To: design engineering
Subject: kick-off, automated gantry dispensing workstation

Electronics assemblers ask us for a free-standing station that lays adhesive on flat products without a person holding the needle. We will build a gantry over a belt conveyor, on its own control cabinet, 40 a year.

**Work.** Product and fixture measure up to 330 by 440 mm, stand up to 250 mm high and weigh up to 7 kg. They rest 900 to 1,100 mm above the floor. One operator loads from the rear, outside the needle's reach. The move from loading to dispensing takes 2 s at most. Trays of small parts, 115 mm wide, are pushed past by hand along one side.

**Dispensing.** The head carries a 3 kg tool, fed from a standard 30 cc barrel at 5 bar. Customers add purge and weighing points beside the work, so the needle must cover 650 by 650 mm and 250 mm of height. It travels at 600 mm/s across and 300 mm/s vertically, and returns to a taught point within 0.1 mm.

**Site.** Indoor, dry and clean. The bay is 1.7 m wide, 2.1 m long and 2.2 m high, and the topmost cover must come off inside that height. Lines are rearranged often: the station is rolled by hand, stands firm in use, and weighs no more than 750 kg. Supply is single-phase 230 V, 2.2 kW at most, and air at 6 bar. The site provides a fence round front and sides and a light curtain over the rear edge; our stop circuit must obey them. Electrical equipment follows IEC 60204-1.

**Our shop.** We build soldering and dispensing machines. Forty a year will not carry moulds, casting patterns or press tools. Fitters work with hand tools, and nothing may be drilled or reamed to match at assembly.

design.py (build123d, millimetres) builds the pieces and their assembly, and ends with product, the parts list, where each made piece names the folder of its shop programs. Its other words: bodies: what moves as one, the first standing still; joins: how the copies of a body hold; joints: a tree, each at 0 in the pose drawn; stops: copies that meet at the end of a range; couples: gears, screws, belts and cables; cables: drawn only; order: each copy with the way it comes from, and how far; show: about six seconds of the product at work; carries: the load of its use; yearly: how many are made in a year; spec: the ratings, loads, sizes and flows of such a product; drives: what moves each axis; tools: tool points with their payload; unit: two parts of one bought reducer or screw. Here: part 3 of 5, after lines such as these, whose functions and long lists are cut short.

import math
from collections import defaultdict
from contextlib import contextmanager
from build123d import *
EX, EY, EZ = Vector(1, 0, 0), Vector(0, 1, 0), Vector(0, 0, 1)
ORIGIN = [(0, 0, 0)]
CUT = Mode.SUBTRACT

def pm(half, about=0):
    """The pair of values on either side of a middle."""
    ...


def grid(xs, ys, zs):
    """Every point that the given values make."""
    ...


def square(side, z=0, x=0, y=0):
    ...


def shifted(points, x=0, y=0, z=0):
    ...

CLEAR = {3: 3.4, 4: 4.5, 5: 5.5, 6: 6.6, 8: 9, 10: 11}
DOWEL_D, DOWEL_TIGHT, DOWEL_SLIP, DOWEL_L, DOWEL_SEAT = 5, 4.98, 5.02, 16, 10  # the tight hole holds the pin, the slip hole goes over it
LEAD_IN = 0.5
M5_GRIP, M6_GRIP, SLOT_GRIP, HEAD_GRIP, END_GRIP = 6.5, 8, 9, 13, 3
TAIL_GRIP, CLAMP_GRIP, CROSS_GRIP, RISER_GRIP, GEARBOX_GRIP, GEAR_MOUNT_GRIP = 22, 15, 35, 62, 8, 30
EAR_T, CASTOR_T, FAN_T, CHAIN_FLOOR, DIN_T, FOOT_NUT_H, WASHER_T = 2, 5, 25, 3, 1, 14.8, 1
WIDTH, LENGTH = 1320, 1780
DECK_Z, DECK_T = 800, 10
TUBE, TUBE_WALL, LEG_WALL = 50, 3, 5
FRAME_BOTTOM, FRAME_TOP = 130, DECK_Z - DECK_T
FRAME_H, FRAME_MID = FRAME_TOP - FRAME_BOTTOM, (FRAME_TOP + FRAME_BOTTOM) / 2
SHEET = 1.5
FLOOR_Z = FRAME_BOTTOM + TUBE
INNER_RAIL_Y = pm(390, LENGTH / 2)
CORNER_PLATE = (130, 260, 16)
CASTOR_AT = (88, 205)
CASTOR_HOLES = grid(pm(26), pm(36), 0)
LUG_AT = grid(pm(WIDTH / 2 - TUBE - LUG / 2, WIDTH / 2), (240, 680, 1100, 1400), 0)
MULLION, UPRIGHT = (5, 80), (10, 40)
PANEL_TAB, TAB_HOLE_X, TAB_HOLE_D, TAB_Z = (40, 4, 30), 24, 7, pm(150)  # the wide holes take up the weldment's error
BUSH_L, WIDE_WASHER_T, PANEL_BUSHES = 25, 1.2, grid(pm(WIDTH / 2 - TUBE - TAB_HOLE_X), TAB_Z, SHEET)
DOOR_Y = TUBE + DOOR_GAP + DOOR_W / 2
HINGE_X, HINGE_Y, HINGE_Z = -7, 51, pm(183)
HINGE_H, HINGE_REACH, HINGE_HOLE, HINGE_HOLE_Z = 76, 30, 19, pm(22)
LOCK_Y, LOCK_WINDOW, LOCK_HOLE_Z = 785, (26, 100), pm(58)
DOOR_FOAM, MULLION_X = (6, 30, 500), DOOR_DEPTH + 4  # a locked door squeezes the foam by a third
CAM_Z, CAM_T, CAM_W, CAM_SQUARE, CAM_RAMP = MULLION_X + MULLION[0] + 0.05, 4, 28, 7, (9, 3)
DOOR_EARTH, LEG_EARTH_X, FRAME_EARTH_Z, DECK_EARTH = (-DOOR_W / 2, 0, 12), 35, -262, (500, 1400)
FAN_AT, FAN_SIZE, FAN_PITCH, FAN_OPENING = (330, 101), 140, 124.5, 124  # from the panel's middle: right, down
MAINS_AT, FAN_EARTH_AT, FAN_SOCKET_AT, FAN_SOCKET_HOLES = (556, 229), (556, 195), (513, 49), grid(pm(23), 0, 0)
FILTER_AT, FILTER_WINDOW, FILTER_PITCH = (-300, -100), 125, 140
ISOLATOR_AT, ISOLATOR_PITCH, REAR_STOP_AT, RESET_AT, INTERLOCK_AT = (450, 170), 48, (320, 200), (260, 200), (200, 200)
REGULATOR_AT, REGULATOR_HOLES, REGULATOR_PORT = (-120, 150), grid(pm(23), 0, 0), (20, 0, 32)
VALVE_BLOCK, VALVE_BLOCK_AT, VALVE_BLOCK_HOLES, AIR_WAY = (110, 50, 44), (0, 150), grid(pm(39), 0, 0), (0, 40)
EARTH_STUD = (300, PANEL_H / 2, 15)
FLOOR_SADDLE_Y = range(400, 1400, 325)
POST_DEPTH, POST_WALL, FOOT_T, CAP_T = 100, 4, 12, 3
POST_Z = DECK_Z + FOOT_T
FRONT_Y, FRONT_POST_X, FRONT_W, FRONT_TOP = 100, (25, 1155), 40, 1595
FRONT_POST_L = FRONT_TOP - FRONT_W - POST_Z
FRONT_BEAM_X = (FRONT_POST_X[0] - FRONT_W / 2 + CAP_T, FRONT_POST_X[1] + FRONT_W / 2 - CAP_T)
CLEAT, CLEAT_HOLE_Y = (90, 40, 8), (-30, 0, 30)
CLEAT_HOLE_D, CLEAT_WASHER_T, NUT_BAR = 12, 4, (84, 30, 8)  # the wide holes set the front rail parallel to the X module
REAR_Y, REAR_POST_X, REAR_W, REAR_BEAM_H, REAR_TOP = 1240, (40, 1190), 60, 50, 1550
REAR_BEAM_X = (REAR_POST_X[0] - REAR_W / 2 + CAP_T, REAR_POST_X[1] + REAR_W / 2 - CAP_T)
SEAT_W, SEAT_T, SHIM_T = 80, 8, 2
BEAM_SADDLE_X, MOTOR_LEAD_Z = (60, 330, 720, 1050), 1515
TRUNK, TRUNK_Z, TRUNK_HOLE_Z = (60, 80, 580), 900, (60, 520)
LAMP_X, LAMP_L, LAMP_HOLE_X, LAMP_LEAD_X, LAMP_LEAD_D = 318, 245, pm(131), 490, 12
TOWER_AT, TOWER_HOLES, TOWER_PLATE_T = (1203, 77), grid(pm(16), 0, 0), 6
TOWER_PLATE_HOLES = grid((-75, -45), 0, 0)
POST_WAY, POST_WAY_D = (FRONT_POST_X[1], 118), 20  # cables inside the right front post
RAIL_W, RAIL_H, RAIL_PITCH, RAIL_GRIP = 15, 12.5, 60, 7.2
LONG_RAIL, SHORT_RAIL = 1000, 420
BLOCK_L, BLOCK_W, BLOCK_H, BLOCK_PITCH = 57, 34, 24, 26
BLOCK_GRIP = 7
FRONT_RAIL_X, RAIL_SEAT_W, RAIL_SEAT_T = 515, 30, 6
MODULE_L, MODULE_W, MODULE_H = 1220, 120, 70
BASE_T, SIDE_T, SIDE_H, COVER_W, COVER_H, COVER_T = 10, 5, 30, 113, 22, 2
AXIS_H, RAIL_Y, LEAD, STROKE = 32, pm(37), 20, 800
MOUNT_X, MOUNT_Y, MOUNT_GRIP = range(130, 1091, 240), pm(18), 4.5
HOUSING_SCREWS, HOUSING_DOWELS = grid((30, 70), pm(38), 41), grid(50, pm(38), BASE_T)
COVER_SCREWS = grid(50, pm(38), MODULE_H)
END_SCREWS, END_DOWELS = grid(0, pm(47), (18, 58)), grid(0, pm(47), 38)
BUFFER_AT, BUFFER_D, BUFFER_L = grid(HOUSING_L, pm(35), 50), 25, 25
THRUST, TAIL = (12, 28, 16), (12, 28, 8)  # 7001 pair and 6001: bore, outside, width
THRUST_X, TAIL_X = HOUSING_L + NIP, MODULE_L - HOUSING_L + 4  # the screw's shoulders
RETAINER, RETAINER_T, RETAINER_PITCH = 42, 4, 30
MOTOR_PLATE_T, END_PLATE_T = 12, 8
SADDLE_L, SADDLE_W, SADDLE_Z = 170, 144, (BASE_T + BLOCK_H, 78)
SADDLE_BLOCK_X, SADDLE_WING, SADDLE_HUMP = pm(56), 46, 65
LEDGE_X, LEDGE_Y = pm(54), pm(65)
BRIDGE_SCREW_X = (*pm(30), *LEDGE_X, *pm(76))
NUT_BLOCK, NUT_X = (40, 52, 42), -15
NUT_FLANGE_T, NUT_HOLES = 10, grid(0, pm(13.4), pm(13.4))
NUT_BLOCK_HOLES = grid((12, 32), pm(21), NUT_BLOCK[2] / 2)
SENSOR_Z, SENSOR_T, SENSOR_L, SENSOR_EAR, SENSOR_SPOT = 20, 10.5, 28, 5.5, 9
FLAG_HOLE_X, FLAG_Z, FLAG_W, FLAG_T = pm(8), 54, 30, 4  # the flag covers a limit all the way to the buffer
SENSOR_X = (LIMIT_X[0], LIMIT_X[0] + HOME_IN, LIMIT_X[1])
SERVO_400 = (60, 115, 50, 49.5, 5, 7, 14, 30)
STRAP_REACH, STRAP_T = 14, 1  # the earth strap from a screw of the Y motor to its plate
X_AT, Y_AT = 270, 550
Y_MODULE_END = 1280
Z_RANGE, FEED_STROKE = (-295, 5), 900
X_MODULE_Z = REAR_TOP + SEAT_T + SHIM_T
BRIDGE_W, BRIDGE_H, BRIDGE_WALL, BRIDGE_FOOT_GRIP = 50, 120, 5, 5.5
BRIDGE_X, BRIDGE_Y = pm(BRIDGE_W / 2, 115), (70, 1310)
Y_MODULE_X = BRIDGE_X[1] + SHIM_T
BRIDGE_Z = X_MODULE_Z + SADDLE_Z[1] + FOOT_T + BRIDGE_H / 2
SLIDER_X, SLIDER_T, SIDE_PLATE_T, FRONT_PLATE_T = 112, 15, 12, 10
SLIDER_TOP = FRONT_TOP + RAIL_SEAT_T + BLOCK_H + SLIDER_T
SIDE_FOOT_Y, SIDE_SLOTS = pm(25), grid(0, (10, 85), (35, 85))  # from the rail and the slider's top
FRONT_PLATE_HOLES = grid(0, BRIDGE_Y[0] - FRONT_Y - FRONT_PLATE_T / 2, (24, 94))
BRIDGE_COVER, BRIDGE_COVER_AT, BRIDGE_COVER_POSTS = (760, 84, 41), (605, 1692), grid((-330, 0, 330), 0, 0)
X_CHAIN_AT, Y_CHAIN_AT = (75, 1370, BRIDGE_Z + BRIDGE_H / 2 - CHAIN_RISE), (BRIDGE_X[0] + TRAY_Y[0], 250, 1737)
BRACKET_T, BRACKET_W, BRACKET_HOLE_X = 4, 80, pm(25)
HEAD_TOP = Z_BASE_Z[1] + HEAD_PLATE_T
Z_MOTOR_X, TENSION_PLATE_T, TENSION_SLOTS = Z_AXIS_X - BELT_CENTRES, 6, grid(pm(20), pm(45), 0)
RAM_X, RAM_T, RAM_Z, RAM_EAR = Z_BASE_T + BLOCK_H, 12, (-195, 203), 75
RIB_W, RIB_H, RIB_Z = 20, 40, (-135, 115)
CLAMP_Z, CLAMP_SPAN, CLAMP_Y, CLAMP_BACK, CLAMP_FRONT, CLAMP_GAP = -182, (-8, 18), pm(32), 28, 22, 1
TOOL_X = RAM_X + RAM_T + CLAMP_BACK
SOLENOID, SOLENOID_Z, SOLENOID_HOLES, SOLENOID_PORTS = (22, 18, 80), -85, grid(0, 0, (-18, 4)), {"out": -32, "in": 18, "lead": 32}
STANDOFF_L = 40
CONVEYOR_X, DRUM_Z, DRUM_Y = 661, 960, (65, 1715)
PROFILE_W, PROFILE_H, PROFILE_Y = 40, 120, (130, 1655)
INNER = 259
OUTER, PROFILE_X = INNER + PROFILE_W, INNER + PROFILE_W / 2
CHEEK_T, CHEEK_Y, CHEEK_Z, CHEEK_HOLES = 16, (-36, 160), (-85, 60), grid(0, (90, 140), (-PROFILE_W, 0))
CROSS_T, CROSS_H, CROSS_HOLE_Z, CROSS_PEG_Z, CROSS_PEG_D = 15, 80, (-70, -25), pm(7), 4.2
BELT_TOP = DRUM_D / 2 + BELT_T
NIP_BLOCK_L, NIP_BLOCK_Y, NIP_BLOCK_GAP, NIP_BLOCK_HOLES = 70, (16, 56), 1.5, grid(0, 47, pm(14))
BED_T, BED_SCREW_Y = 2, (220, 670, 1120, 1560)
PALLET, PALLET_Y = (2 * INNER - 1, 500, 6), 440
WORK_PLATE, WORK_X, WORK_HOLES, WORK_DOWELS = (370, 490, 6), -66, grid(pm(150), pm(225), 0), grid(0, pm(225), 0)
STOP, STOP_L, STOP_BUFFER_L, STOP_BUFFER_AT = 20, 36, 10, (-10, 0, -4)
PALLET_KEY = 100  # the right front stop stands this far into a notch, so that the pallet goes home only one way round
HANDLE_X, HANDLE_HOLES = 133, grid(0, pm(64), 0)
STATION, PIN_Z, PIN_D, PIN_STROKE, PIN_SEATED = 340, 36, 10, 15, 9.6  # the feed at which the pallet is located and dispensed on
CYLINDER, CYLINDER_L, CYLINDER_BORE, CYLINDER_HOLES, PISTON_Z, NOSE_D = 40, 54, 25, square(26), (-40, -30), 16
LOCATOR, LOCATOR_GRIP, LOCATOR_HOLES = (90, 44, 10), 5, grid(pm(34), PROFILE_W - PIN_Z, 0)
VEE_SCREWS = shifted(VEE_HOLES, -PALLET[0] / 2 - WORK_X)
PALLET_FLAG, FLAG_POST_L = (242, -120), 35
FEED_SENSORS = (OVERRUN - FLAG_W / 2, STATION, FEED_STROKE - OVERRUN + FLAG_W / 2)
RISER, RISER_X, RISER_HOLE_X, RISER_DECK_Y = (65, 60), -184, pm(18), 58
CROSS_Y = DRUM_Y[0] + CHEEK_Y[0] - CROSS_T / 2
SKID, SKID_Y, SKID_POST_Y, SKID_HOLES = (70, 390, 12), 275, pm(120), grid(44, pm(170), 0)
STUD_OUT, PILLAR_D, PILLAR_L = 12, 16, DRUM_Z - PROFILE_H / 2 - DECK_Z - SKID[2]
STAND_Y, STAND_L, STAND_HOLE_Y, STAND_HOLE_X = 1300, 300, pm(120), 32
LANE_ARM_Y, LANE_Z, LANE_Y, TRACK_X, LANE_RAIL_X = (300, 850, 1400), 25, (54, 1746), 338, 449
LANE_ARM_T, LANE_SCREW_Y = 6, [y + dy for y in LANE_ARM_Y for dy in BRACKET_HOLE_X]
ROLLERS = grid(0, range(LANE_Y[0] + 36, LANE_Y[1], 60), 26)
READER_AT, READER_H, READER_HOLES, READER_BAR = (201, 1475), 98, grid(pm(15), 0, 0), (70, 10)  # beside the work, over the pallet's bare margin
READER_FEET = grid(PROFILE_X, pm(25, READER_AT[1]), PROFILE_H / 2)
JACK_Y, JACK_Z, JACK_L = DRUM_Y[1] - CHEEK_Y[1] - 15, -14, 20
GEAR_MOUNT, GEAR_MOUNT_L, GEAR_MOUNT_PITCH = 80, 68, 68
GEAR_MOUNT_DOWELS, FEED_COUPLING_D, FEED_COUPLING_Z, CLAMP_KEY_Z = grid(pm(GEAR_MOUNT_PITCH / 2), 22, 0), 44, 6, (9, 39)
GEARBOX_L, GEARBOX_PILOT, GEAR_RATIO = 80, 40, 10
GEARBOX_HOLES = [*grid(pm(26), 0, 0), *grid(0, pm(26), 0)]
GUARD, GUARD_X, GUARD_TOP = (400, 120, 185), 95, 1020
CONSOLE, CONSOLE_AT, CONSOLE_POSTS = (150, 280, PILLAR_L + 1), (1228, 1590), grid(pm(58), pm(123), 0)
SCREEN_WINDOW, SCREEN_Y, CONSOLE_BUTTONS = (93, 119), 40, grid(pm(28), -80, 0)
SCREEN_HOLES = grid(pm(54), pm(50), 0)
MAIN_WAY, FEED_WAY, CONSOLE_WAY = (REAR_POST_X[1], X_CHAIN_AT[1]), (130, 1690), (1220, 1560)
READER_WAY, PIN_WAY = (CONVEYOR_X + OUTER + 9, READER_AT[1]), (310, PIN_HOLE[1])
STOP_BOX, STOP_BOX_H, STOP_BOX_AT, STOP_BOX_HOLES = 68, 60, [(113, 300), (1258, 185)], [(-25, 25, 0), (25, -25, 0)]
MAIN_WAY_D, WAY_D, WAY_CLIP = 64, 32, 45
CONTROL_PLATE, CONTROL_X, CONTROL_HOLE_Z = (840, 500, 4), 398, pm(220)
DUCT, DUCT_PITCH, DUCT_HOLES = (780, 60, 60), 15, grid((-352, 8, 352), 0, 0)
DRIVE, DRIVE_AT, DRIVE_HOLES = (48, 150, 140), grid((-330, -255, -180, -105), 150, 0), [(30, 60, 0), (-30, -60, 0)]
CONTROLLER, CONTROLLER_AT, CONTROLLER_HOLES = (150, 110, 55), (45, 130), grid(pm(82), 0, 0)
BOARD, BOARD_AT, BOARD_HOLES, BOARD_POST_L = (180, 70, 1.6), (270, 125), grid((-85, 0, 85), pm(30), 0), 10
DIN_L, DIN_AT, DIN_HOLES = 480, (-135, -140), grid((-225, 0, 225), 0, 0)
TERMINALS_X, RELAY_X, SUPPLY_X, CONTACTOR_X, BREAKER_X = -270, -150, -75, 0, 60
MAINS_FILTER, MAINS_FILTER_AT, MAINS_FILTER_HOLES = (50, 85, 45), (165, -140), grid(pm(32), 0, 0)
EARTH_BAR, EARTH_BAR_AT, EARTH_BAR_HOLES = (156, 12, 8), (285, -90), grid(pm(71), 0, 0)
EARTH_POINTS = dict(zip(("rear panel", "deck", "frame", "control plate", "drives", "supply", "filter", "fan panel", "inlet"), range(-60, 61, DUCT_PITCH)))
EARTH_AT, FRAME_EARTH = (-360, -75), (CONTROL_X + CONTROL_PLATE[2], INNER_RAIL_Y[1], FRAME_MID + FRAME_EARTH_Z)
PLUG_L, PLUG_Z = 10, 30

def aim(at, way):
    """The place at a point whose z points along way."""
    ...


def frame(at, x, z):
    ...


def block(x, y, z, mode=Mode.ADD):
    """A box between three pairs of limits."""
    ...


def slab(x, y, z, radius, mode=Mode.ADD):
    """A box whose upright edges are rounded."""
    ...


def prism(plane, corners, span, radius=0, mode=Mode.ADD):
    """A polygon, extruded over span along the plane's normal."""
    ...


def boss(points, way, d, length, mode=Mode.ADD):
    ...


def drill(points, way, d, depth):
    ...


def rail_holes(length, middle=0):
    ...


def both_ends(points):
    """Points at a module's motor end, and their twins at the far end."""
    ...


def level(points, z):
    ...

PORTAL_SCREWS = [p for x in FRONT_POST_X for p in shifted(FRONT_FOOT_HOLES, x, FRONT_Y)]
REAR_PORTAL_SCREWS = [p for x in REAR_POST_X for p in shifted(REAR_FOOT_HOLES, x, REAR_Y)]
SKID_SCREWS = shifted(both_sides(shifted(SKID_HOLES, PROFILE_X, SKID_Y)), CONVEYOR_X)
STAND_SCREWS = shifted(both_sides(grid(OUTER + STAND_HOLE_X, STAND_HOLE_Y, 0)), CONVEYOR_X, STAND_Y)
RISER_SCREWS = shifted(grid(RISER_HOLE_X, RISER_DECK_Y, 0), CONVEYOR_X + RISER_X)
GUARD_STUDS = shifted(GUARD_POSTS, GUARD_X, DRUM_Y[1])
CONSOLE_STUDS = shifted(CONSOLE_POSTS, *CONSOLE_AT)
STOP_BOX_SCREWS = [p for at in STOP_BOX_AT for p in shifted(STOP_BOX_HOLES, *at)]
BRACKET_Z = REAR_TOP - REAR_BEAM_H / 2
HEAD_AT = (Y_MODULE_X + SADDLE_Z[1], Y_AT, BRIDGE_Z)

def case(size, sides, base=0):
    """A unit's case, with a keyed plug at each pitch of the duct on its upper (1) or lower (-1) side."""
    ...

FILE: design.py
def make_screwed_unit(size, holes, sides, face_plugs=()):
    with BuildPart() as unit:
        case(size, sides)
        for y in face_plugs:
            block(pm(10), pm(5, y), (size[2], size[2] + PLUG_L))
        for x, y, _ in holes:
            slab(pm(9, x), pm(9, y), (0, EAR_T), 2)
        drill(holes, EZ, CLEAR[4], EAR_T)
        block(pm(size[0] / 2 - 8), (size[1] / 2 - 28, size[1] / 2 - 10), (size[2] - 1, size[2]), CUT)
    return unit.part


def make_din_unit(size, sides):
    with BuildPart() as unit:
        case(size, sides, 4)
        block(pm(size[0]), pm(17.5), (6.5, 7.5), CUT)  # clip for a 35 mm top-hat rail
        block(pm(size[0]), pm(16), (4, 6.5), CUT)
    return unit.part


def make_din_rail():
    half = [(13.5, 0), (13.5, 6.5), (17.5, 6.5), (17.5, 7.5), (12.5, 7.5), (12.5, DIN_T)]
    with BuildPart() as rail:
        prism(Plane.YZ, half + [(-y, z) for y, z in half[::-1]], pm(DIN_L / 2))
        drill(DIN_HOLES, EZ, CLEAR[4], DIN_T)
    return rail.part


def make_earth_bar():
    length, w, h = EARTH_BAR
    with BuildPart() as bar:
        block(pm(length / 2), pm(w / 2), (0, h))
        boss(grid(EARTH_POINTS.values(), 0, h), EZ, 7, 3)  # a clamping screw for each wire
        drill(EARTH_BAR_HOLES, EZ, CLEAR[4], h)
    return bar.part


def make_wire_duct():
    length, w, h = DUCT
    with BuildPart() as duct:
        block(pm(length / 2), pm(w / 2), (0, h))
        block(pm(length / 2), pm(w / 2 - EAR_T), (EAR_T, h - EAR_T), CUT)
        with Locations((0, 0, h / 2)), GridLocations(DUCT_PITCH, 0, length // DUCT_PITCH - 1, 1):
            Box(10, w, h - 10, mode=CUT)
        drill(DUCT_HOLES, EZ, CLEAR[4], EAR_T)
        drill(level(DUCT_HOLES, h), -EZ, 12, EAR_T)
    return duct.part


# Where each copy stands, what it moves with and when it goes in

PLACES, BODIES, JOINS, STEPS = defaultdict(list), defaultdict(list, frame=[]), [], [[]]
WORLD = Location()
HALF_TURN = Rot(0, 0, 180)
X_MODULE = Pos(0, REAR_Y, X_MODULE_Z)
Y_MODULE = frame((Y_MODULE_X, Y_MODULE_END, BRIDGE_Z), -EY, EX)
HEAD = Pos(HEAD_AT)
TOOL = HEAD * Pos(TOOL_X, 0, CLAMP_Z)
CONVEYOR = Pos(CONVEYOR_X, 0, DRUM_Z)
X_CHAIN, Y_CHAIN = Pos(X_CHAIN_AT), frame(Y_CHAIN_AT, EY, EZ)
FAN_PANEL, REAR_PANEL = frame((WIDTH / 2, 0, FRAME_MID), EX, EY), frame((WIDTH / 2, LENGTH, FRAME_MID), EX, -EY)
CONTROLS = frame((CONTROL_X, LENGTH / 2, FRAME_MID), -EY, -EX)
CONSOLE_TOP = frame((*CONSOLE_AT, DECK_Z + PILLAR_L + SHEET), -EX, -EZ)
X_MOTOR = X_MODULE * frame((-MOTOR_PLATE_T, 0, AXIS_H), -EZ, EX)
Y_MOTOR = Y_MODULE * frame((-MOTOR_PLATE_T, 0, AXIS_H), EZ, EX)
Z_MOTOR = HEAD * frame((Z_MOTOR_X, 0, HEAD_TOP), -EX, EZ)
GEARBOX = CONVEYOR * frame((-OUTER - CHEEK_T - GEAR_MOUNT_L, DRUM_Y[1], 0), -EZ, EX)
FEED_MOTOR = GEARBOX * Pos(0, 0, -GEARBOX_L)
REGULATOR, AIR_VALVES = (REAR_PANEL * Pos(*at) * Rot(180, 0, 0) for at in (REGULATOR_AT, VALVE_BLOCK_AT))  # outside the cabinet
PILOT_VALVE = HEAD * Pos(RAM_X + RIB_H, 0, SOLENOID_Z)
PIN = CONVEYOR * frame((-OUTER - LOCATOR[2], PIN_WAY[1], PIN_Z), EY, EX)
FEED_SENSOR_AT = [CONVEYOR * frame((PROFILE_X, PALLET_Y + PALLET_FLAG[1] + feed - SENSOR_SPOT, PROFILE_H / 2), EY, EZ) for feed in FEED_SENSORS]


def spot(place, *point):
    return (place * Pos(*point)).position


def way_in(place, way):
    return spot(place, way) - place.position


def listed(vector):
    return [round(v, 4) + 0 for v in Vector(vector)]


def corners(z):
    """The cabinet's four corners at a height, each turned so that x and y point inward."""
    return [Pos(WIDTH / 2, LENGTH / 2, z) * Rot(*turn) * Pos(-WIDTH / 2, -LENGTH / 2, 0) for turn in ((0, 0, 0), (180, 0, 0), (0, 180, 0), (0, 0, 180))]


def sides(x, y, z):
    """A place on the conveyor's right and its twin on the left, both with x outward."""
    return [CONVEYOR * Pos(x, y, z), CONVEYOR * Pos(-x, y, z) * HALF_TURN]


def copy(name, place, body="frame"):
    PLACES[name].append(place)
    BODIES[body].append(f"{name}-{len(PLACES[name])}")
    return BODIES[body][-1]


def put(names, *moves):
    """One step of the order; the moves lead from the place outward."""
    step = {"put": names}
    if len(moves) == 1:
        step.update({"from": listed(moves[0].normalized()), "travel": round(moves[0].length, 1)})
    elif moves:
        step["path"] = [listed(move) for move in moves]
    STEPS[-1].append(step)
    return names


def fit(name, place, *moves, body="frame", join=None, to=()):
    """One copy in one step, joined to others if need be."""
    new = copy(name, place, body)
    put([new], *moves)
    JOINS.extend([new, other, join] for other in to)
    return new


def fasten(name, place, points, out, body="frame", travel=None, then=()):
    """Like parts at points of a place, with their z along out, from where they come."""
    size = name.rpartition("x")[2]
    travel = travel or (int(size) if size.isdigit() else 20) + 10
    return put([copy(name, place * aim(p, out), body) for p in points], way_in(place, out) * travel, *then)


def dowel(place, points, out, into, body="frame"):
    """Dowels pressed half way into a copy."""
    pins = fasten("Dowel 5x16", place, [Vector(p) - out * DOWEL_L / 2 for p in points], out, body)
    JOINS.extend([pin, into, "press"] for pin in pins)


def pin_pair(place, points, out, into, body="frame", from_behind=False):
    """A round and a diamond pin, for a piece that is reamed apart from the one that holds them."""
    first, second = (Vector(p) - out * DOWEL_L / 2 for p in points)
    side = -out if from_behind else out
    dowel(place, points[:1], side, into, body)
    fit("Diamond pin", place * frame(second, first - second, out), way_in(place, side) * 30, body=body, join="press", to=[into])


def slot_nuts(points, out, name="Slot nut"):
    """Nuts slid along a profile's slots from its front end."""
    put([copy(name, CONVEYOR * frame(p, EY, out)) for p in points], -EY * max(p[1] for p in points))


def earth_lug(place, fastener, body="frame"):
    """A ring terminal on a toothed washer, which bites through the coat."""
    for name, z in (("Toothed washer", 0), ("Earth lug", 0.5), (fastener, 1.5)):
        fasten(name, place, [(0, 0, z)], EZ, body)


def bearing(name, place, move, body, rotor):
    return put([copy(f"{name} outer ring", place, body), copy(f"{name} inner ring", place, rotor)], move)


def servo(name, place, move, body, rotor):
    return put([copy(f"{name} stator", place, body), copy(f"{name} rotor", place, rotor)], move)


@contextmanager
def aside(name, *moves):
    """What is put together on the bench, and then goes in as one."""
    STEPS.append([])
    yield
    steps = STEPS.pop()
    STEPS[-1].append({"group": name, "steps": steps})
    put([f"@{name}"], *moves)

def lay_out_frame():
    """MIG welded, then powder coated as one."""
    low, high = FRAME_BOTTOM + TUBE / 2, FRAME_TOP - TUBE / 2
    edges, ends = pm((WIDTH - TUBE) / 2, WIDTH / 2), pm((LENGTH - TUBE) / 2, LENGTH / 2)
    with aside("base frame", EZ * 100):
        sills = [fit("Long rail", Pos(edges[0], LENGTH / 2, low))]
        joists = [fit("Cross rail", Pos(WIDTH / 2, y, low), EZ * 60, join="weld", to=sills) for y in INNER_RAIL_Y]
        sills.append(fit("Long rail", Pos(edges[1], LENGTH / 2, low), EX * 60, join="weld", to=joists))
        legs = [fit("Leg", at * Pos(TUBE / 2, TUBE / 2, 0), way_in(at, -EY) * 60, join="weld", to=[sills[k // 2]]) for k, at in enumerate(corners(FRAME_MID))]
        floor = fit("Floor pan", Pos(WIDTH / 2, LENGTH / 2, FLOOR_Z), EZ * 650, join="weld", to=sills)
        heads = [fit("Long rail", Pos(x, LENGTH / 2, high), EZ * 60, join="weld", to=legs[2 * k:2 * k + 2]) for k, x in enumerate(edges)]
        for k, y in enumerate(ends):
            for z in (low, high):
                fit("Cross rail", Pos(WIDTH / 2, y, z), EY * (120 * k - 60), join="weld", to=legs[k::2])
        for y in INNER_RAIL_Y:
            joist = fit("Cross rail", Pos(WIDTH / 2, y, high), EZ * 60, join="weld", to=heads)
            fit("Upright", Pos(CONTROL_X + CONTROL_PLATE[2], y, FRAME_MID), EY * 60, join="weld", to=[joist, floor])
        for k, x in enumerate(pm(WIDTH / 2 - MULLION_X - MULLION[0] / 2, WIDTH / 2)):
            fit("Mullion", Pos(x, LENGTH / 2, FRAME_MID), EX * (120 * k - 60), join="weld", to=[sills[k], heads[k]])
        for x, y, _ in LUG_AT:
            fit("Deck lug", Pos(x, y, FRAME_TOP), EZ * 30, join="weld", to=[heads[x > WIDTH / 2]])
        for leg, at in zip(legs, corners(FRAME_MID)):
            for z in TAB_Z:
                fit("Panel tab", at * Pos(TUBE, SHEET + BUSH_L, z), way_in(at, EX) * 30, join="weld", to=[leg])
        under = FRAME_BOTTOM - CORNER_PLATE[2]
        plates = corners(under + CORNER_PLATE[2] / 2)
        for k, at in enumerate(plates):
            fit("Corner plate", at, -EZ * 30, join="weld", to=[legs[k], sills[k // 2]])
        for at in plates:
            castor = frame(level([spot(at, *CASTOR_AT)], under)[0], way_in(at, EY).cross(EZ), EZ)
            fit("Castor", castor, -EZ * 30)
            fasten("Cap screw M8x16", castor, level(CASTOR_HOLES, -CASTOR_T), -EZ)
        for k, at in enumerate(plates, 1):
            foot = Pos(level([spot(at, TUBE / 2, TUBE / 2)], 0)[0])
            with aside(f"foot {k}", -EZ * 60):
                put([copy("Levelling foot", foot), copy("Foot pad", foot)])
                fit("Nut M16", foot * Pos(0, 0, under - FOOT_NUT_H), EZ * 70)
    for p in grid(spot(FAN_PANEL, *MAINS_AT).X, FLOOR_SADDLE_Y, FLOOR_Z + SHEET):
        fit("Wire saddle", frame(p, EY, EZ), EZ * 40, join="glue", to=[floor])


def lay_out_controls():
    out = -EX * 40
    with aside("control plate", -EX * 5, -EY * 1400):
        fit("Control plate", CONTROLS)
        units = [("Servo drive", at, DRIVE_HOLES) for at in DRIVE_AT]
        units += [("Motion controller", CONTROLLER_AT, CONTROLLER_HOLES), ("Mains filter", MAINS_FILTER_AT, MAINS_FILTER_HOLES)]
        for name, at, holes in units:
            fit(name, CONTROLS * Pos(*at), out)
            fasten("Button screw M4x6", CONTROLS * Pos(*at), level(holes, EAR_T), EZ)
        fit("Wire duct", CONTROLS, out * 4)
        fasten("Button screw M4x6", CONTROLS, level(DUCT_HOLES, EAR_T), EZ, travel=70)
        rail = fit("DIN rail", CONTROLS * Pos(*DIN_AT), out)
        fasten("Button screw M4x6", CONTROLS * Pos(*DIN_AT), level(DIN_HOLES, DIN_T), EZ)
        for name, x in (("Breaker", BREAKER_X), ("Contactor", CONTACTOR_X), ("Power supply", SUPPLY_X), ("Safety relay", RELAY_X), ("Terminal row", TERMINALS_X)):
            fit(name, CONTROLS * Pos(x, DIN_AT[1]), EY * 500, join="clamp", to=[rail])
        fit("Earth bar", CONTROLS * Pos(*EARTH_BAR_AT), out)
        fasten("Button screw M4x12", CONTROLS * Pos(*EARTH_BAR_AT), level(EARTH_BAR_HOLES, EARTH_BAR[2]), EZ)
        earth_lug(CONTROLS * Pos(*EARTH_AT), "Button screw M4x6")
        board = CONTROLS * Pos(*BOARD_AT, BOARD_POST_L)
        fasten("Standoff M3x10", board, level(BOARD_HOLES, -BOARD_POST_L), EZ)
        fit("Output board", board, out)
        fasten("Cap screw M3x6", board, level(BOARD_HOLES, BOARD[2]), EZ)
    fasten("Button screw M6x12", WORLD, shifted(grid(CONTROL_X, INNER_RAIL_Y, CONTROL_HOLE_Z), z=FRAME_MID), -EX)
    earth_lug(aim(FRAME_EARTH, -EX), "Button screw M4x10")


def earth_stud(sheet, at, body="frame"):
    """A stud clinched into a panel or door, with its lug."""
    fit("Earth stud", at, way_in(at, -EZ) * 20, body=body, join="press", to=[sheet])
    earth_lug(at * Pos(0, 0, SHEET), "Nut M4", body)


def end_panel(name, place):
    """Its bushes are TIG tacked from inside before it is coated, so that no screw shows on its face."""
    panel = fit(name, place)
    JOINS.extend([bush, panel, "weld"] for bush in fasten("Weld bush", place, PANEL_BUSHES, EZ))
    return panel


def push_button(name, at, behind=60):
    """Through a sheet whose outer face lies on z = 0."""
    fit(name, at, way_in(at, -EZ) * 60)
    fit("Ring nut", at * Pos(0, 0, SHEET), way_in(at, EZ) * behind)


def lay_out_panels():
    with aside("fan panel", -EY * 120):
        end_panel("Fan panel", FAN_PANEL)
        fasten("Button screw M4x10", FAN_PANEL, level([FAN_EARTH_AT], 0), -EZ)
        earth_lug(FAN_PANEL * Pos(*FAN_EARTH_AT, SHEET), "Nut M4")
        fan = FAN_PANEL * Pos(*FAN_AT)
        fit("Fan", fan * Pos(0, 0, SHEET), EY * 40)
        fit("Fan guard", fan, -EY * 20)
        fasten("Cap screw M4x35", fan, square(FAN_PITCH, -EAR_T), -EZ)
        fasten("Nut M4", fan, square(FAN_PITCH, SHEET + FAN_T), EZ)
        fit("Fan socket", FAN_PANEL * Pos(*FAN_SOCKET_AT, SHEET), EY * 40)
        fasten("Button screw M4x6", FAN_PANEL * Pos(*FAN_SOCKET_AT), FAN_SOCKET_HOLES, -EZ)
        fit("Mains socket", FAN_PANEL * Pos(*MAINS_AT), -EY * 30)
        fasten("Ring nut", FAN_PANEL, level([MAINS_AT], SHEET), EZ)
    with aside("rear panel", EY * 120):
        panel = end_panel("Rear panel", REAR_PANEL)
        earth_stud(panel, REAR_PANEL * aim(EARTH_STUD, -EY))
        for name, at, pitch in (("Inlet filter", FILTER_AT, FILTER_PITCH), ("Main switch", ISOLATOR_AT, ISOLATOR_PITCH)):
            fit(name, REAR_PANEL * Pos(*at), EY * 70)
            fasten("Button screw M4x6", REAR_PANEL * Pos(*at), square(pitch, SHEET), EZ)
        fit("Interlock socket", REAR_PANEL * Pos(*INTERLOCK_AT), EY * 30)
        fasten("Union nut", REAR_PANEL, level([INTERLOCK_AT], SHEET), EZ)
        push_button("Stop button", REAR_PANEL * Pos(*REAR_STOP_AT))
        push_button("Reset button", REAR_PANEL * Pos(*RESET_AT))
        for name, at, holes in (("Filter regulator", REGULATOR, REGULATOR_HOLES), ("Valve block", AIR_VALVES, VALVE_BLOCK_HOLES)):
            fit(name, at, EY * 40)
            fasten("Button screw M4x6", at, level(holes, -SHEET), -EZ)
        fit("Air gland", REAR_PANEL * aim((*AIR_WAY, 0), -EZ), EY * 20, join="press", to=[panel])
    for at in (FAN_PANEL, REAR_PANEL):
        fasten("Wide washer M5", at, shifted(PANEL_BUSHES, z=BUSH_L + PANEL_TAB[1]), EZ)
        fasten("Cap screw M5x12", at, shifted(PANEL_BUSHES, z=BUSH_L + PANEL_TAB[1] + WIDE_WASHER_T), EZ, travel=50)
    top = Pos(0, 0, DECK_Z)
    with aside("deck", EZ * 50):
        deck = fit("Deck", top)
        for x, y in (FEED_WAY, CONSOLE_WAY, READER_WAY, POST_WAY, PIN_WAY, *STOP_BOX_AT):
            fit("Wire saddle", frame((x + math.copysign(WAY_CLIP, WIDTH / 2 - x), y, FRAME_TOP), EX, -EZ), -EZ * 40, join="glue", to=[deck])
        earth_lug(aim((*DECK_EARTH, FRAME_TOP), -EZ), "Button screw M4x10")
        for name, at in (("Main gland", MAIN_WAY), ("Feed gland", FEED_WAY), ("Console gland", CONSOLE_WAY), ("Reader gland", READER_WAY)):
            fit(name, top * Pos(*at), EZ * 30, join="press", to=[deck])
        fit("Post gland", frame((*POST_WAY, FRAME_TOP), EX, -EZ), -EZ * 30, join="press", to=[deck])
        for name, at in zip(("Pin gland", "Stop gland", "Stop gland"), (PIN_WAY, *STOP_BOX_AT)):
            fit(name, top * Pos(*at), EZ * 30, join="press", to=[deck])
    fasten("Sunk screw M10x20", top, LUG_AT, EZ)
    fasten("Stud M6x20", top, level(CONSOLE_STUDS, STUD_OUT), EZ)
    fasten("Pillar", top, CONSOLE_STUDS, EZ)
    with aside("console", EZ * 100):
        fit("Console", CONSOLE_TOP)
        fit("Touch panel", CONSOLE_TOP * Pos(0, SCREEN_Y), EZ * 50)
        fasten("Button screw M4x6", CONSOLE_TOP * Pos(0, SCREEN_Y), level(SCREEN_HOLES, SHEET), EZ, travel=100)
        for name, at in zip(("Stop button", "Start button"), CONSOLE_BUTTONS):
            push_button(name, CONSOLE_TOP * Pos(at), 90)
    fasten("Button screw M6x12", CONSOLE_TOP, CONSOLE_POSTS, -EZ)


def lay_out_doors():
    for k, corner in enumerate(corners(FRAME_MID)[::2], 1):
        fit("Door foam", corner * Pos(MULLION_X, LENGTH / 2, 0), way_in(corner, -EX) * 40, join="glue", to=[f"Mullion-{k}"])
    for k, corner in enumerate(corners(FRAME_MID), 1):
        door, out = f"door {k}", way_in(corner, -EX)
        lock = corner * frame((0, LOCK_Y, 0), EY, EX)
        hinges = [corner * Pos(HINGE_X, HINGE_Y, z) for z in HINGE_Z]
        earth_lug(corner * aim((LEG_EARTH_X, TUBE, 0), EY), "Button screw M4x6")
        with aside(door, out * 60):
            leaf = corner * frame((0, DOOR_Y, 0), EY, EX)
            earth_stud(fit("Door", leaf, body=door), leaf * aim(DOOR_EARTH, EX), door)
            for hinge in hinges:
                put([copy("Frame leaf", hinge), copy("Door leaf", hinge, door)], out * 20)
                fasten("Sunk screw M5x16", hinge, grid(1, HINGE_HOLE, HINGE_HOLE_Z), -EX, door)
                fasten("Nut M5", hinge, grid(SHEET - HINGE_X, HINGE_HOLE, HINGE_HOLE_Z), EX, door)
            handle = copy("Lock handle" if k % 2 else "Bright lock handle", lock, f"lock {k}")
            put([copy("Lock case", lock, door), handle], out * 50)
            fasten("Button screw M4x6", lock, grid(0, LOCK_HOLE_Z, SHEET), EZ, door)
        for hinge in hinges:
            fasten("Sunk screw M5x12", hinge, grid(1, -HINGE_HOLE, HINGE_HOLE_Z), -EX)
        fit("Lock cam", lock * Pos(0, 0, CAM_Z), -out * 100, EZ * 400, body=f"lock {k}")
        fasten("Button screw M5x10", lock, [(0, 0, CAM_Z + CAM_T)], EZ, f"lock {k}", 100, [EZ * 400])


def lay_out_drum(y, drum_name, cheeks):
    """A drum with its bearings, caught between two cheeks."""
    rear, body = y > LENGTH / 2, drum_name.lower()
    holes = {side: [(side * OUTER, y + (-dy if rear else dy), z) for _, dy, z in CHEEK_HOLES] for side in pm(1)}
    put([copy("Slot nut", CONVEYOR * frame(p, EY, side * EX)) for side in holes for p in holes[side]], EY * (95 if rear else -95))
    with aside(body, EZ * 100):
        roller = fit(drum_name, CONVEYOR * aim((0, y, 0), -EX), body=body)
        for side in pm(1):
            _, inner = bearing("Drum bearing", CONVEYOR * aim((side * OUTER, y, 0), side * EX), side * EX * 50, "frame", body)
            JOINS.append([inner, roller, "press"])
    for side, hand, name in zip(pm(1), ("left", "right"), cheeks):
        guard = CONVEYOR * frame((side * OUTER, y, 0), side * EX, (-side if rear else side) * EZ)
        with aside(f"{hand} cheek of {body}", side * EX * 90):
            fit(name, CONVEYOR * Pos(side * OUTER, y, 0) * Rot(0, 0, 180 * rear))
            fit("Nip block", guard, -side * EX * 20)
            fasten("Cap screw M5x20", guard, shifted(NIP_BLOCK_HOLES, SLOT_GRIP), EX)
        fasten("Cap screw M6x20", CONVEYOR, shifted(holes[side], side * SLOT_GRIP), side * EX)


def lay_out_conveyor():
    deck, top = DECK_Z - DRUM_Z, PROFILE_H / 2
    front, rear = pm((PALLET[1] + FEED_STROKE + STOP_L) / 2 + STOP_BUFFER_L, PALLET_Y + FEED_STROKE / 2)
    fit("Riser", CONVEYOR * Pos(RISER_X, CROSS_Y, deck), EZ * 30)
    fasten("Cap screw M8x70", WORLD, level(RISER_SCREWS, DECK_Z + RISER_GRIP), EZ)
    with aside("conveyor", EZ * 250):
        fit("Slider bed", CONVEYOR)
        for side, hand, turn in ((1, "right", WORLD), (-1, "left", HALF_TURN)):
            out, stop_y = side * EX, (front + PALLET_KEY * (side > 0), rear)
            pillars = shifted(grid(side * PROFILE_X, SKID_POST_Y, -top), y=SKID_Y)
            stand = shifted(grid(side * OUTER, STAND_HOLE_Y, -PROFILE_W), y=STAND_Y)
            with aside(f"{hand} rail", out * 60):
                fit("Conveyor rail", CONVEYOR * Pos(side * PROFILE_X, 0, 0))
                slot_nuts(grid(side * INNER, BED_SCREW_Y, 0) + grid(side * INNER, stop_y, PROFILE_W), -out)
                slot_nuts(stand + grid(side * OUTER, (JACK_Y, *LANE_SCREW_Y) if side > 0 else JACK_Y, 0), out)
                slot_nuts(pillars, -EZ)
                if side > 0:
                    slot_nuts(READER_FEET, EZ)
                    slot_nuts([(PROFILE_X, at.position.Y, top) for at in FEED_SENSOR_AT], EZ, "Slot nut M3")
                else:
                    slot_nuts([(-OUTER, PIN_WAY[1] + y, PROFILE_W) for y, _, _ in LOCATOR_HOLES], out)
                fasten("Stud M6x20", CONVEYOR, shifted(pillars, z=-10), -EZ)
                fasten("Pillar", CONVEYOR, pillars, -EZ)
                fit("Skid", CONVEYOR * Pos(side * PROFILE_X, SKID_Y, deck) * turn, -EZ * 20)
                fasten("Sunk screw M6x25", CONVEYOR, level(pillars, deck), -EZ)
                fit("Stand", CONVEYOR * Pos(side * OUTER, STAND_Y, deck) * turn, out * 20)
                fasten("Cap screw M6x16", CONVEYOR, shifted(stand, side * BRACKET_T), out)
            fasten("Button screw M6x12", CONVEYOR, grid(side * (INNER - BED_T), BED_SCREW_Y, 0), -out)
            for y, end, way in zip(stop_y, ("front", "rear"), (EY, -EY)):
                stop = CONVEYOR * Pos(side * INNER, y, PROFILE_W) * turn
                with aside(f"{hand} {end} stop", EZ * 40):
                    fit("Pallet stop", stop)
                    fasten("Stop buffer", WORLD, [spot(stop, STOP_BUFFER_AT) + way * STOP_L / 2], way)
            fasten("Cap screw M6x20", CONVEYOR, grid(side * (INNER - SLOT_GRIP), stop_y, PROFILE_W), -out, travel=40, then=[EZ * 60])
        lay_out_drum(DRUM_Y[0], "Idler drum", ("Left cheek", "Right cheek"))
        lay_out_drum(DRUM_Y[1], "Drive drum", ("Drive cheek", "Left cheek"))
        STEPS[-1].append({"put": [copy("Conveyor belt", CONVEYOR * frame((0, DRUM_Y[0], 0), EY, EX))], "in_place": "threaded"})
        for k, jack in enumerate(sides(OUTER, JACK_Y, 0), 1):
            fit("Jack block", jack, way_in(jack, EX) * 30)
            fasten("Cap screw M6x20", jack, [(SLOT_GRIP, 0, 0)], EX)
            screw = aim(spot(jack, CHEEK_T / 2, 0, JACK_Z), -EY)
            with aside(f"belt jack {k}", -EY * 40):
                fit("Jack screw", screw * Pos(0, 0, 25))
                fit("Nut M6", screw * Pos(0, 0, JACK_L / 2), EY * 40)
        plate = fit("Cross plate", CONVEYOR * Pos(0, CROSS_Y, 0), -EY * 30)
        for end in sides(OUTER + CHEEK_T, CROSS_Y, CHEEK_Z[0] + CROSS_H / 2):
            fit("Cross cap", end * frame((0, 0, 0), EY, EX), way_in(end, EX) * 20, join="press", to=[plate])
        fasten("Cap screw M6x20", CONVEYOR, grid(pm(OUTER + CHEEK_T / 2), CROSS_Y + CROSS_T / 2 - M6_GRIP, CROSS_HOLE_Z), -EY)
    fasten("Cap screw M8x20", WORLD, level(SKID_SCREWS, DECK_Z + SKID[2]), EZ)
    fasten("Cap screw M8x16", WORLD, level(STAND_SCREWS, DECK_Z + BRACKET_T), EZ)
    fasten("Cap screw M6x45", CONVEYOR, shifted(grid(RISER_HOLE_X, CROSS_Y, CHEEK_Z[0] + CROSS_GRIP), RISER_X), EZ, travel=100)

    mount = CONVEYOR * frame((-OUTER - CHEEK_T, DRUM_Y[1], 0), -EY, -EX)
    pin_pair(mount, GEAR_MOUNT_DOWELS, EZ, "Drive cheek-1")
    with aside("feed gearbox", -EX * 50):
        _, hub, shaft = put([copy("Gearbox case", GEARBOX), copy("Gearbox input", GEARBOX, "feed rotor"), copy("Gearbox output", GEARBOX, "drive drum")])
        fit("Gearbox mount", mount, EX * 70)
        fasten("Cap screw M5x16", GEARBOX, level(GEARBOX_HOLES, GEARBOX_GRIP), EZ, travel=80)
        fit("Feed coupling", mount * Pos(0, 0, FEED_COUPLING_Z), EX * 70, body="drive drum", join="clamp", to=[shaft, "Drive drum-1"])
    fasten("Cap screw M5x40", mount, square(GEAR_MOUNT_PITCH, GEAR_MOUNT_GRIP), EZ, travel=80)
    JOINS.append([servo("400 W servo", FEED_MOTOR, -EX * 50, "frame", "feed rotor")[1], hub, "clamp"])
    fasten("Cap screw M5x16", FEED_MOTOR, square(SERVO_400[3], -SERVO_400[5]), -EZ)
    fasten("Stud M6x20", WORLD, level(GUARD_STUDS, DECK_Z + STUD_OUT), EZ)
    fasten("Guard post", WORLD, level(GUARD_STUDS, DECK_Z), EZ)
    with aside("drive guard", EZ * 200):
        guard = fit("Drive guard", Pos(GUARD_X, DRUM_Y[1], GUARD_TOP))
        fit("Guard back", frame((GUARD_X, DRUM_Y[1] + GUARD[1] / 2, GUARD_TOP), EX, -EY), EY * 20, join="weld", to=[guard])  # TIG
    fasten("Button screw M6x12", WORLD, level(GUARD_STUDS, GUARD_TOP), EZ)

    with aside("tray lane", EX * 30, EZ * 100):  # for trays of parts under 130 wide, pushed by hand
        rail = fit("Lane rail", CONVEYOR * Pos(LANE_RAIL_X, 0, LANE_Z + PROFILE_W / 2))
        slot_nuts(grid(LANE_RAIL_X, LANE_ARM_Y, LANE_Z), -EZ)
        for y, out in zip(LANE_Y, (-EY, EY)):
            fit("Profile cap", CONVEYOR * frame((LANE_RAIL_X, y, LANE_Z + PROFILE_W / 2), EX, out), out * 20, join="press", to=[rail])
        put([copy("Lane arm", CONVEYOR * Pos(OUTER, y, 0)) for y in LANE_ARM_Y], -EZ * 20)
        fasten("Cap screw M6x16", CONVEYOR, grid(LANE_RAIL_X, LANE_ARM_Y, LANE_Z - LANE_ARM_T), -EZ)
        track = CONVEYOR * Pos(TRACK_X, 0, LANE_Z)
        put([copy("Roller track", track), *(copy("Track roller", track * aim(p, EX)) for p in shifted(ROLLERS, -8))], EZ * 50)
        fasten("Button screw M6x12", CONVEYOR, grid(TRACK_X, LANE_ARM_Y, LANE_Z - LANE_ARM_T), -EZ)
    fasten("Cap screw M6x16", CONVEYOR, grid(OUTER + LANE_ARM_T, LANE_SCREW_Y, 0), EX)


def lay_out_station():
    """The pallet shuttles from the loading end at the rear to the station, where the pin locates it."""
    belt = CONVEYOR * Pos(0, PALLET_Y, BELT_TOP)
    face = belt * Pos(0, 0, PALLET[2])
    work, flag = face * Pos(WORK_X, 0, 0), face * frame((*PALLET_FLAG, FLAG_POST_L), EY, EZ)
    with aside("locator", -EX * 60):
        put([copy("Pin cylinder", PIN), copy("Locating pin", PIN, "pin")])
        fit("Locator plate", PIN, EX * 60)
        fasten("Cap screw M4x12", PIN, level(CYLINDER_HOLES, LOCATOR_GRIP), EZ, travel=60)
    fasten("Cap screw M6x20", PIN, LOCATOR_HOLES, -EZ)
    put([copy("Proximity sensor", at) for at in FEED_SENSOR_AT], EZ * 20)
    put([copy("Cap screw M3x12", at * Pos(0, 0, SENSOR_EAR)) for at in FEED_SENSOR_AT], EZ * 20)
    with aside("pallet", EZ * 60):
        pallet = fit("Pallet", belt, body="pallet")
        JOINS.extend([pin, pallet, "press"] for pin in fasten("Dowel 5x16", work, level(WORK_DOWELS, LEAD_IN - PALLET[2]), EZ, "pallet"))
        with aside("work plate", EZ * 20):
            fit("Work plate", work, body="pallet")
            fit("Locating vee", face * Pos(-PALLET[0] / 2, 0, 0), -EZ * 20, body="pallet")
            fasten("Sunk screw M4x10", work, level(VEE_SCREWS, WORK_PLATE[2]), EZ, "pallet")
        fasten("Sunk screw M4x10", work, level(WORK_HOLES, WORK_PLATE[2]), EZ, "pallet")
        fit("Pallet handle", face * Pos(HANDLE_X, 0, 0), EZ * 20, body="pallet")
        fasten("Sunk screw M5x12", belt, shifted(HANDLE_HOLES, HANDLE_X), -EZ, "pallet")
        fit("Pallet tag", face * Pos(READER_AT[0], READER_AT[1] - PALLET_Y - FEED_STROKE), EZ * 20, body="pallet", join="glue", to=[pallet])
        fasten("Standoff M3x35", flag, grid(FLAG_HOLE_X, 0, -FLAG_POST_L), EZ, "pallet")
        fit("Sensor flag", flag, EZ * 20, body="pallet")
        fasten("Cap screw M3x10", flag, grid(FLAG_HOLE_X, 0, FLAG_T), EZ, "pallet")
    fasten("Stud M6x20", CONVEYOR, shifted(READER_FEET, z=10), EZ)
    fasten("Pillar", CONVEYOR, READER_FEET, EZ)
    bar = CONVEYOR * Pos(0, 0, PROFILE_H / 2 + PILLAR_L)
    with aside("reader", EZ * 100):
        fit("Reader bar", bar)
        fit("Pallet reader", bar * Pos(*READER_AT), -EZ * 20)
        fasten("Cap screw M4x16", bar, shifted(READER_HOLES, *READER_AT, READER_BAR[1]), EZ)
    fasten("Cap screw M6x20", bar, level(READER_FEET, READER_BAR[1]), EZ)


def lay_out_guide(name, length, place, blocks, body, carriage):
    """A rail screwed down, and its blocks run on from the end."""
    fit(name, place, way_in(place, EZ) * 40, body=body)
    fasten("Cap screw M4x16", place, grid(rail_holes(length), 0, RAIL_GRIP), EZ, body)
    run_on(length, place, blocks, carriage)


def run_on(length, place, blocks, carriage):
    for x in sorted(blocks):
        fit("Guide block", place * Pos(x, 0, 0), way_in(place, EX) * (length / 2 - x + BLOCK_L), way_in(place, EZ) * 50, body=carriage)


def lay_out_portals():
    with aside("rear portal", EZ * 350):  # MIG welded
        beam = fit("Rear beam", Pos(0, REAR_Y, BRACKET_Z))
        fit("Module seat", Pos(0, REAR_Y, REAR_TOP), EZ * 20, join="weld", to=[beam])
        for x, end, out in zip(REAR_POST_X, REAR_BEAM_X, (-EX, EX)):
            fit("Rear cap", frame((end, REAR_Y, BRACKET_Z), EY, out), out * 20, join="weld", to=[beam])
            post = fit("Rear post", Pos(x, REAR_Y, POST_Z), -EZ * 20, join="weld", to=[beam])
            fit("Rear foot", Pos(x, REAR_Y, DECK_Z), -EZ * 20, join="weld", to=[post])
    fasten("Cap screw M8x20", WORLD, level(REAR_PORTAL_SCREWS, POST_Z), EZ)
    for p in grid(BEAM_SADDLE_X, REAR_Y + POST_DEPTH / 2, MOTOR_LEAD_Z):
        fit("Wire saddle", frame(p, EX, EY), EY * 40, join="glue", to=[beam])
    trunk = Pos(REAR_POST_X[1], REAR_Y + POST_DEPTH / 2, TRUNK_Z)
    fit("Trunking", trunk, EY * 30)
    fasten("Button screw M4x6", trunk, grid(0, EAR_T, TRUNK_HOLE_Z), EY, travel=90)

    middle = FRONT_TOP - FRONT_W / 2
    posts = [Pos(FRONT_POST_X[0], FRONT_Y, POST_Z), Pos(FRONT_POST_X[1], FRONT_Y, POST_Z) * HALF_TURN]
    cleats = [at * Pos(FRONT_W / 2, 0, FRONT_POST_L - CLEAT[1] / 2) for at in posts]
    for k, (x, at) in enumerate(zip(FRONT_POST_X, posts), 1):
        with aside(f"front post {k}", EZ * 30, EX * (200 * k - 300)):
            post = fit("Front post", at)
            fit("Nut bar", cleats[k - 1] * Pos(-POST_WALL, 0, 0), EZ * 50, join="weld", to=[post])
            fit("Front foot", Pos(x, FRONT_Y, DECK_Z), -EZ * 20, join="weld", to=[post])
    fasten("Cap screw M8x20", WORLD, level(PORTAL_SCREWS, POST_Z), EZ)
    with aside("front beam", EZ * 60):
        beam = fit("Front beam", Pos(0, FRONT_Y, middle))
        fit("Rail seat", Pos(FRONT_RAIL_X, FRONT_Y, FRONT_TOP), EZ * 20, join="weld", to=[beam])
        for end, out, cleat in zip(FRONT_BEAM_X, (-EX, EX), cleats):
            fit("Front cap", frame((end, FRONT_Y, middle), EY, out), out * 20, join="weld", to=[beam])
            fit("Cleat", cleat, -EZ * 20, join="weld", to=[beam])
        for side in pm(1):
            fit("Beam grommet", aim((*POST_WAY, middle + side * FRONT_W / 2), side * EZ), side * EZ * 20, join="press", to=[beam])
        fit("Lamp grommet", aim((LAMP_LEAD_X, FRONT_Y + POST_DEPTH / 2, middle), EY), EY * 20, join="press", to=[beam])
    for cleat in cleats:
        fasten("Large washer", cleat, grid(CLEAT[2], CLEAT_HOLE_Y, 0), EX)
        fasten("Cap screw M8x25", cleat, grid(CLEAT[2] + CLEAT_WASHER_T, CLEAT_HOLE_Y, 0), EX)
    lay_out_guide("Long guide rail", LONG_RAIL, Pos(FRONT_RAIL_X, FRONT_Y, FRONT_TOP + RAIL_SEAT_T), [SLIDER_X - FRONT_RAIL_X], "frame", "bridge")
    lamp = Pos(LAMP_X, FRONT_Y + POST_DEPTH / 2, middle)
    fit("Work light", lamp, EY * 30)
    fasten("Button screw M4x6", lamp, grid(LAMP_HOLE_X, EAR_T, 0), EY)
    tower = Pos(*TOWER_AT, FRONT_TOP)
    with aside("signal tower", EZ * 30):
        fit("Tower plate", tower)
        fit("Signal tower", tower * Pos(0, 0, TOWER_PLATE_T), EZ * 20)
        fasten("Button screw M4x12", tower, TOWER_HOLES, -EZ)
    fasten("Button screw M4x10", tower, level(TOWER_PLATE_HOLES, TOWER_PLATE_T), EZ)
    for k, at in enumerate(STOP_BOX_AT, 1):
        with aside(f"stop box {k}", EZ * 30):
            fit("Stop box", Pos(*at, DECK_Z))
            push_button("Stop button", aim((*at, DECK_Z + STOP_BOX_H), -EZ))
    fasten("Button screw M4x10", WORLD, level(STOP_BOX_SCREWS, DECK_Z + END_GRIP), EZ, travel=70)

def lay_out_module(axis, at, body, carriage, travelled, motor, motor_name, sizes, side):
    """One screw module; side is the wall that carries its sensors."""
    rotor, along, up = f"{axis.lower()} rotor", way_in(at, EX), way_in(at, EZ)
    far, saddle = at * Pos(MODULE_L, 0, 0) * HALF_TURN, at * Pos(travelled, 0, 0)
    nut = saddle * Pos(NUT_X, 0, AXIS_H)

    def on_axis(x, way=EX):
        return at * frame((x, 0, AXIS_H), EY, way)

    put([copy("Shim", at * Pos(x, 0, -SHIM_T), body) for x in MOUNT_X], up * 20)
    with aside(f"{axis} module", up * 40, EZ * 150):
        base = fit("Module body", at, body=body)
        rails, blocks = [at * Pos(MODULE_L / 2, y, BASE_T) for y in RAIL_Y], [travelled + x - MODULE_L / 2 for x in SADDLE_BLOCK_X]
        for rail in rails:
            lay_out_guide("Long guide rail", LONG_RAIL, rail, blocks[:1], body, carriage)
        pin_pair(at, HOUSING_DOWELS, EZ, base, body)
        with aside(f"{axis} drive housing", up * 70):
            housing = fit("Bearing housing", at, body=body)
            bearing("Thrust pair", on_axis(THRUST_X - THRUST[2]), along * 30, body, rotor)
            fit("Bearing retainer", on_axis(THRUST_X), along * 20, body=body)
            fasten("Cap screw M4x12", on_axis(THRUST_X), square(RETAINER_PITCH, RETAINER_T), EZ, body)
            fasten("Buffer", at, BUFFER_AT, EX, body)
        fasten("Cap screw M6x40", at, HOUSING_SCREWS, EZ, body, 80)
        with aside(f"{axis} screw", along * 80, up * 80):
            screw, _ = put([copy("Ball screw", on_axis(0), rotor), copy("Ball nut", nut, carriage)])
            fit("Nut block", nut, along * (MODULE_L - travelled), body=carriage)
            fasten("Cap screw M5x20", nut, shifted(NUT_HOLES, -NUT_FLANGE_T), -EX, carriage)
            _, inner = bearing("Tail bearing", on_axis(TAIL_X), along * 20, body, rotor)
        for rail in rails:
            run_on(LONG_RAIL, rail, blocks[1:], carriage)
        with aside(f"{axis} far housing", along * 40, up * 70):
            fit("Bearing housing", far, body=body)
            fasten("Buffer", far, BUFFER_AT, EX, body)
        pin_pair(far, HOUSING_DOWELS, EZ, base, body, from_behind=True)  # head first through the floor, once the housing has slid over its bearing
        fasten("Cap screw M6x40", far, HOUSING_SCREWS, EZ, body, 80)
        fit("Lock nut M12", on_axis(THRUST_X - THRUST[2], -EX), -along * 100, body=rotor)
        coupling = fit(f"{axis} coupling", on_axis(2), -along * 70, body=rotor, join="clamp", to=[screw])
        pin_pair(at, END_DOWELS, -EX, housing, body)
        fit(f"{axis} motor plate", at, -along * 30, body=body)
        fasten("Cap screw M5x16", at, shifted(END_SCREWS, -M5_GRIP), -EX, body)
        _, shaft = servo(motor_name, motor, -along * 50, body, rotor)
        bolts = square(sizes[3], -sizes[5])
        if axis == "Y":  # a strap under one of the motor's screws earths the plate
            strap = motor * frame(bolts[0], EX, -EZ)
            fasten("Toothed washer M5", strap, ORIGIN, EZ, body)
            fasten("Toothed washer", strap, [(0, STRAP_REACH, -sizes[5])], EZ, body)
            fit("Earth strap", strap * Pos(0, 0, 0.5), way_in(strap, EZ) * 30, body=body)
            fasten("Button screw M4x8", strap, [(0, STRAP_REACH, 0.5 + STRAP_T - sizes[5])], EZ, body)
            bolts[0] = (bolts[0][0], bolts[0][1], -sizes[5] - 0.5 - STRAP_T)
        fasten("Cap screw M6x20" if sizes[4] == 6 else "Cap screw M5x16", motor, bolts, -EZ, body)
        JOINS.extend([[inner, screw, "press"], [coupling, shaft, "clamp"]])
        fit("End plate", far, along * 20, body=body)
        fasten("Cap screw M5x12", far, shifted(END_SCREWS, -END_GRIP), -EX, body)
        slide = fit("Saddle", saddle, up * 60, body=carriage)
        fasten("Cap screw M4x12", saddle, [p for x in SADDLE_BLOCK_X for y in RAIL_Y for p in square(BLOCK_PITCH, SADDLE_Z[0] + BLOCK_GRIP, x, y)], EZ, carriage, 50)
        fasten("Cap screw M5x16", nut, shifted(NUT_BLOCK_HOLES, z=M5_GRIP), EZ, carriage)
        pin_pair(saddle, grid(0, LEDGE_Y, SADDLE_Z[1]), EZ, slide, carriage)
        lay_out_sensors([at * frame((x, side * MODULE_W / 2, SENSOR_Z), EX, side * EY) for x in SENSOR_X], saddle * frame((0, side * SADDLE_W / 2, FLAG_Z), -side * EX, side * EY), body, carriage)
    fasten("Cap screw M5x12", at, grid(MOUNT_X, MOUNT_Y, MOUNT_GRIP), EZ, body, 80)
    fit("Module cover", at, up * 40, body=body)
    fasten("Button screw M4x10", at, both_ends(COVER_SCREWS), EZ, body)


def lay_out_sensors(places, flag, body, carriage):
    """Limit, home and limit, and the steel flag that passes 1.5 over them."""
    out = way_in(flag, EZ) * 20
    put([copy("Proximity sensor", at, body) for at in places], out)
    put([copy("Cap screw M3x10", at * Pos(0, 0, SENSOR_EAR), body) for at in places], out)
    fit("Sensor flag", flag, out, body=carriage)
    fasten("Cap screw M3x10", flag, grid(FLAG_HOLE_X, 0, FLAG_T), EZ, carriage)


def lay_out_bridge():
    slider, side = Pos(SLIDER_X, FRONT_Y, SLIDER_TOP - SLIDER_T), Pos(BRIDGE_X[0], FRONT_Y, SLIDER_TOP)
    foot = X_MODULE * Pos(X_AT, 0, SADDLE_Z[1])
    with aside("slider", EZ * 30):
        fit("Slider plate", slider, body="bridge")
        fit("Side plate", side, EZ * 20, body="bridge")
        fasten("Cap screw M6x20", side, grid(-SIDE_PLATE_T / 2, SIDE_FOOT_Y, -M6_GRIP), -EZ, "bridge")
    fasten("Cap screw M4x12", slider, square(BLOCK_PITCH, BLOCK_GRIP), EZ, "bridge")
    with aside("bridge beam", EZ * 130):
        beam = fit("Bridge beam", Pos(sum(BRIDGE_X) / 2, 0, BRIDGE_Z), body="bridge")
        fit("Bridge foot", foot, -EZ * 20, body="bridge", join="weld", to=[beam])
    fasten("Cap screw M6x16", foot, grid(BRIDGE_SCREW_X, LEDGE_Y, BRIDGE_FOOT_GRIP), EZ, "bridge")
    fasten("Washer M5", side, shifted(SIDE_SLOTS, -SIDE_PLATE_T), -EX, "bridge")
    fasten("Cap screw M5x20", side, shifted(SIDE_SLOTS, -SIDE_PLATE_T - WASHER_T), -EX, "bridge")
    fit("Front plate", side, -EY * 30, body="bridge")
    fasten("Cap screw M5x20", side, shifted(FRONT_PLATE_HOLES, -SIDE_PLATE_T), -EX, "bridge")
    cover = frame((BRIDGE_X[0] - STANDOFF_L - SHEET, *BRIDGE_COVER_AT), EY, EX)
    fasten("Standoff M4x40", cover, level(BRIDGE_COVER_POSTS, SHEET + STANDOFF_L), -EZ, "bridge")
    fit("Bridge cover", cover, -EX * 50, body="bridge")
    fasten("Button screw M4x6", cover, BRIDGE_COVER_POSTS, -EZ, "bridge")
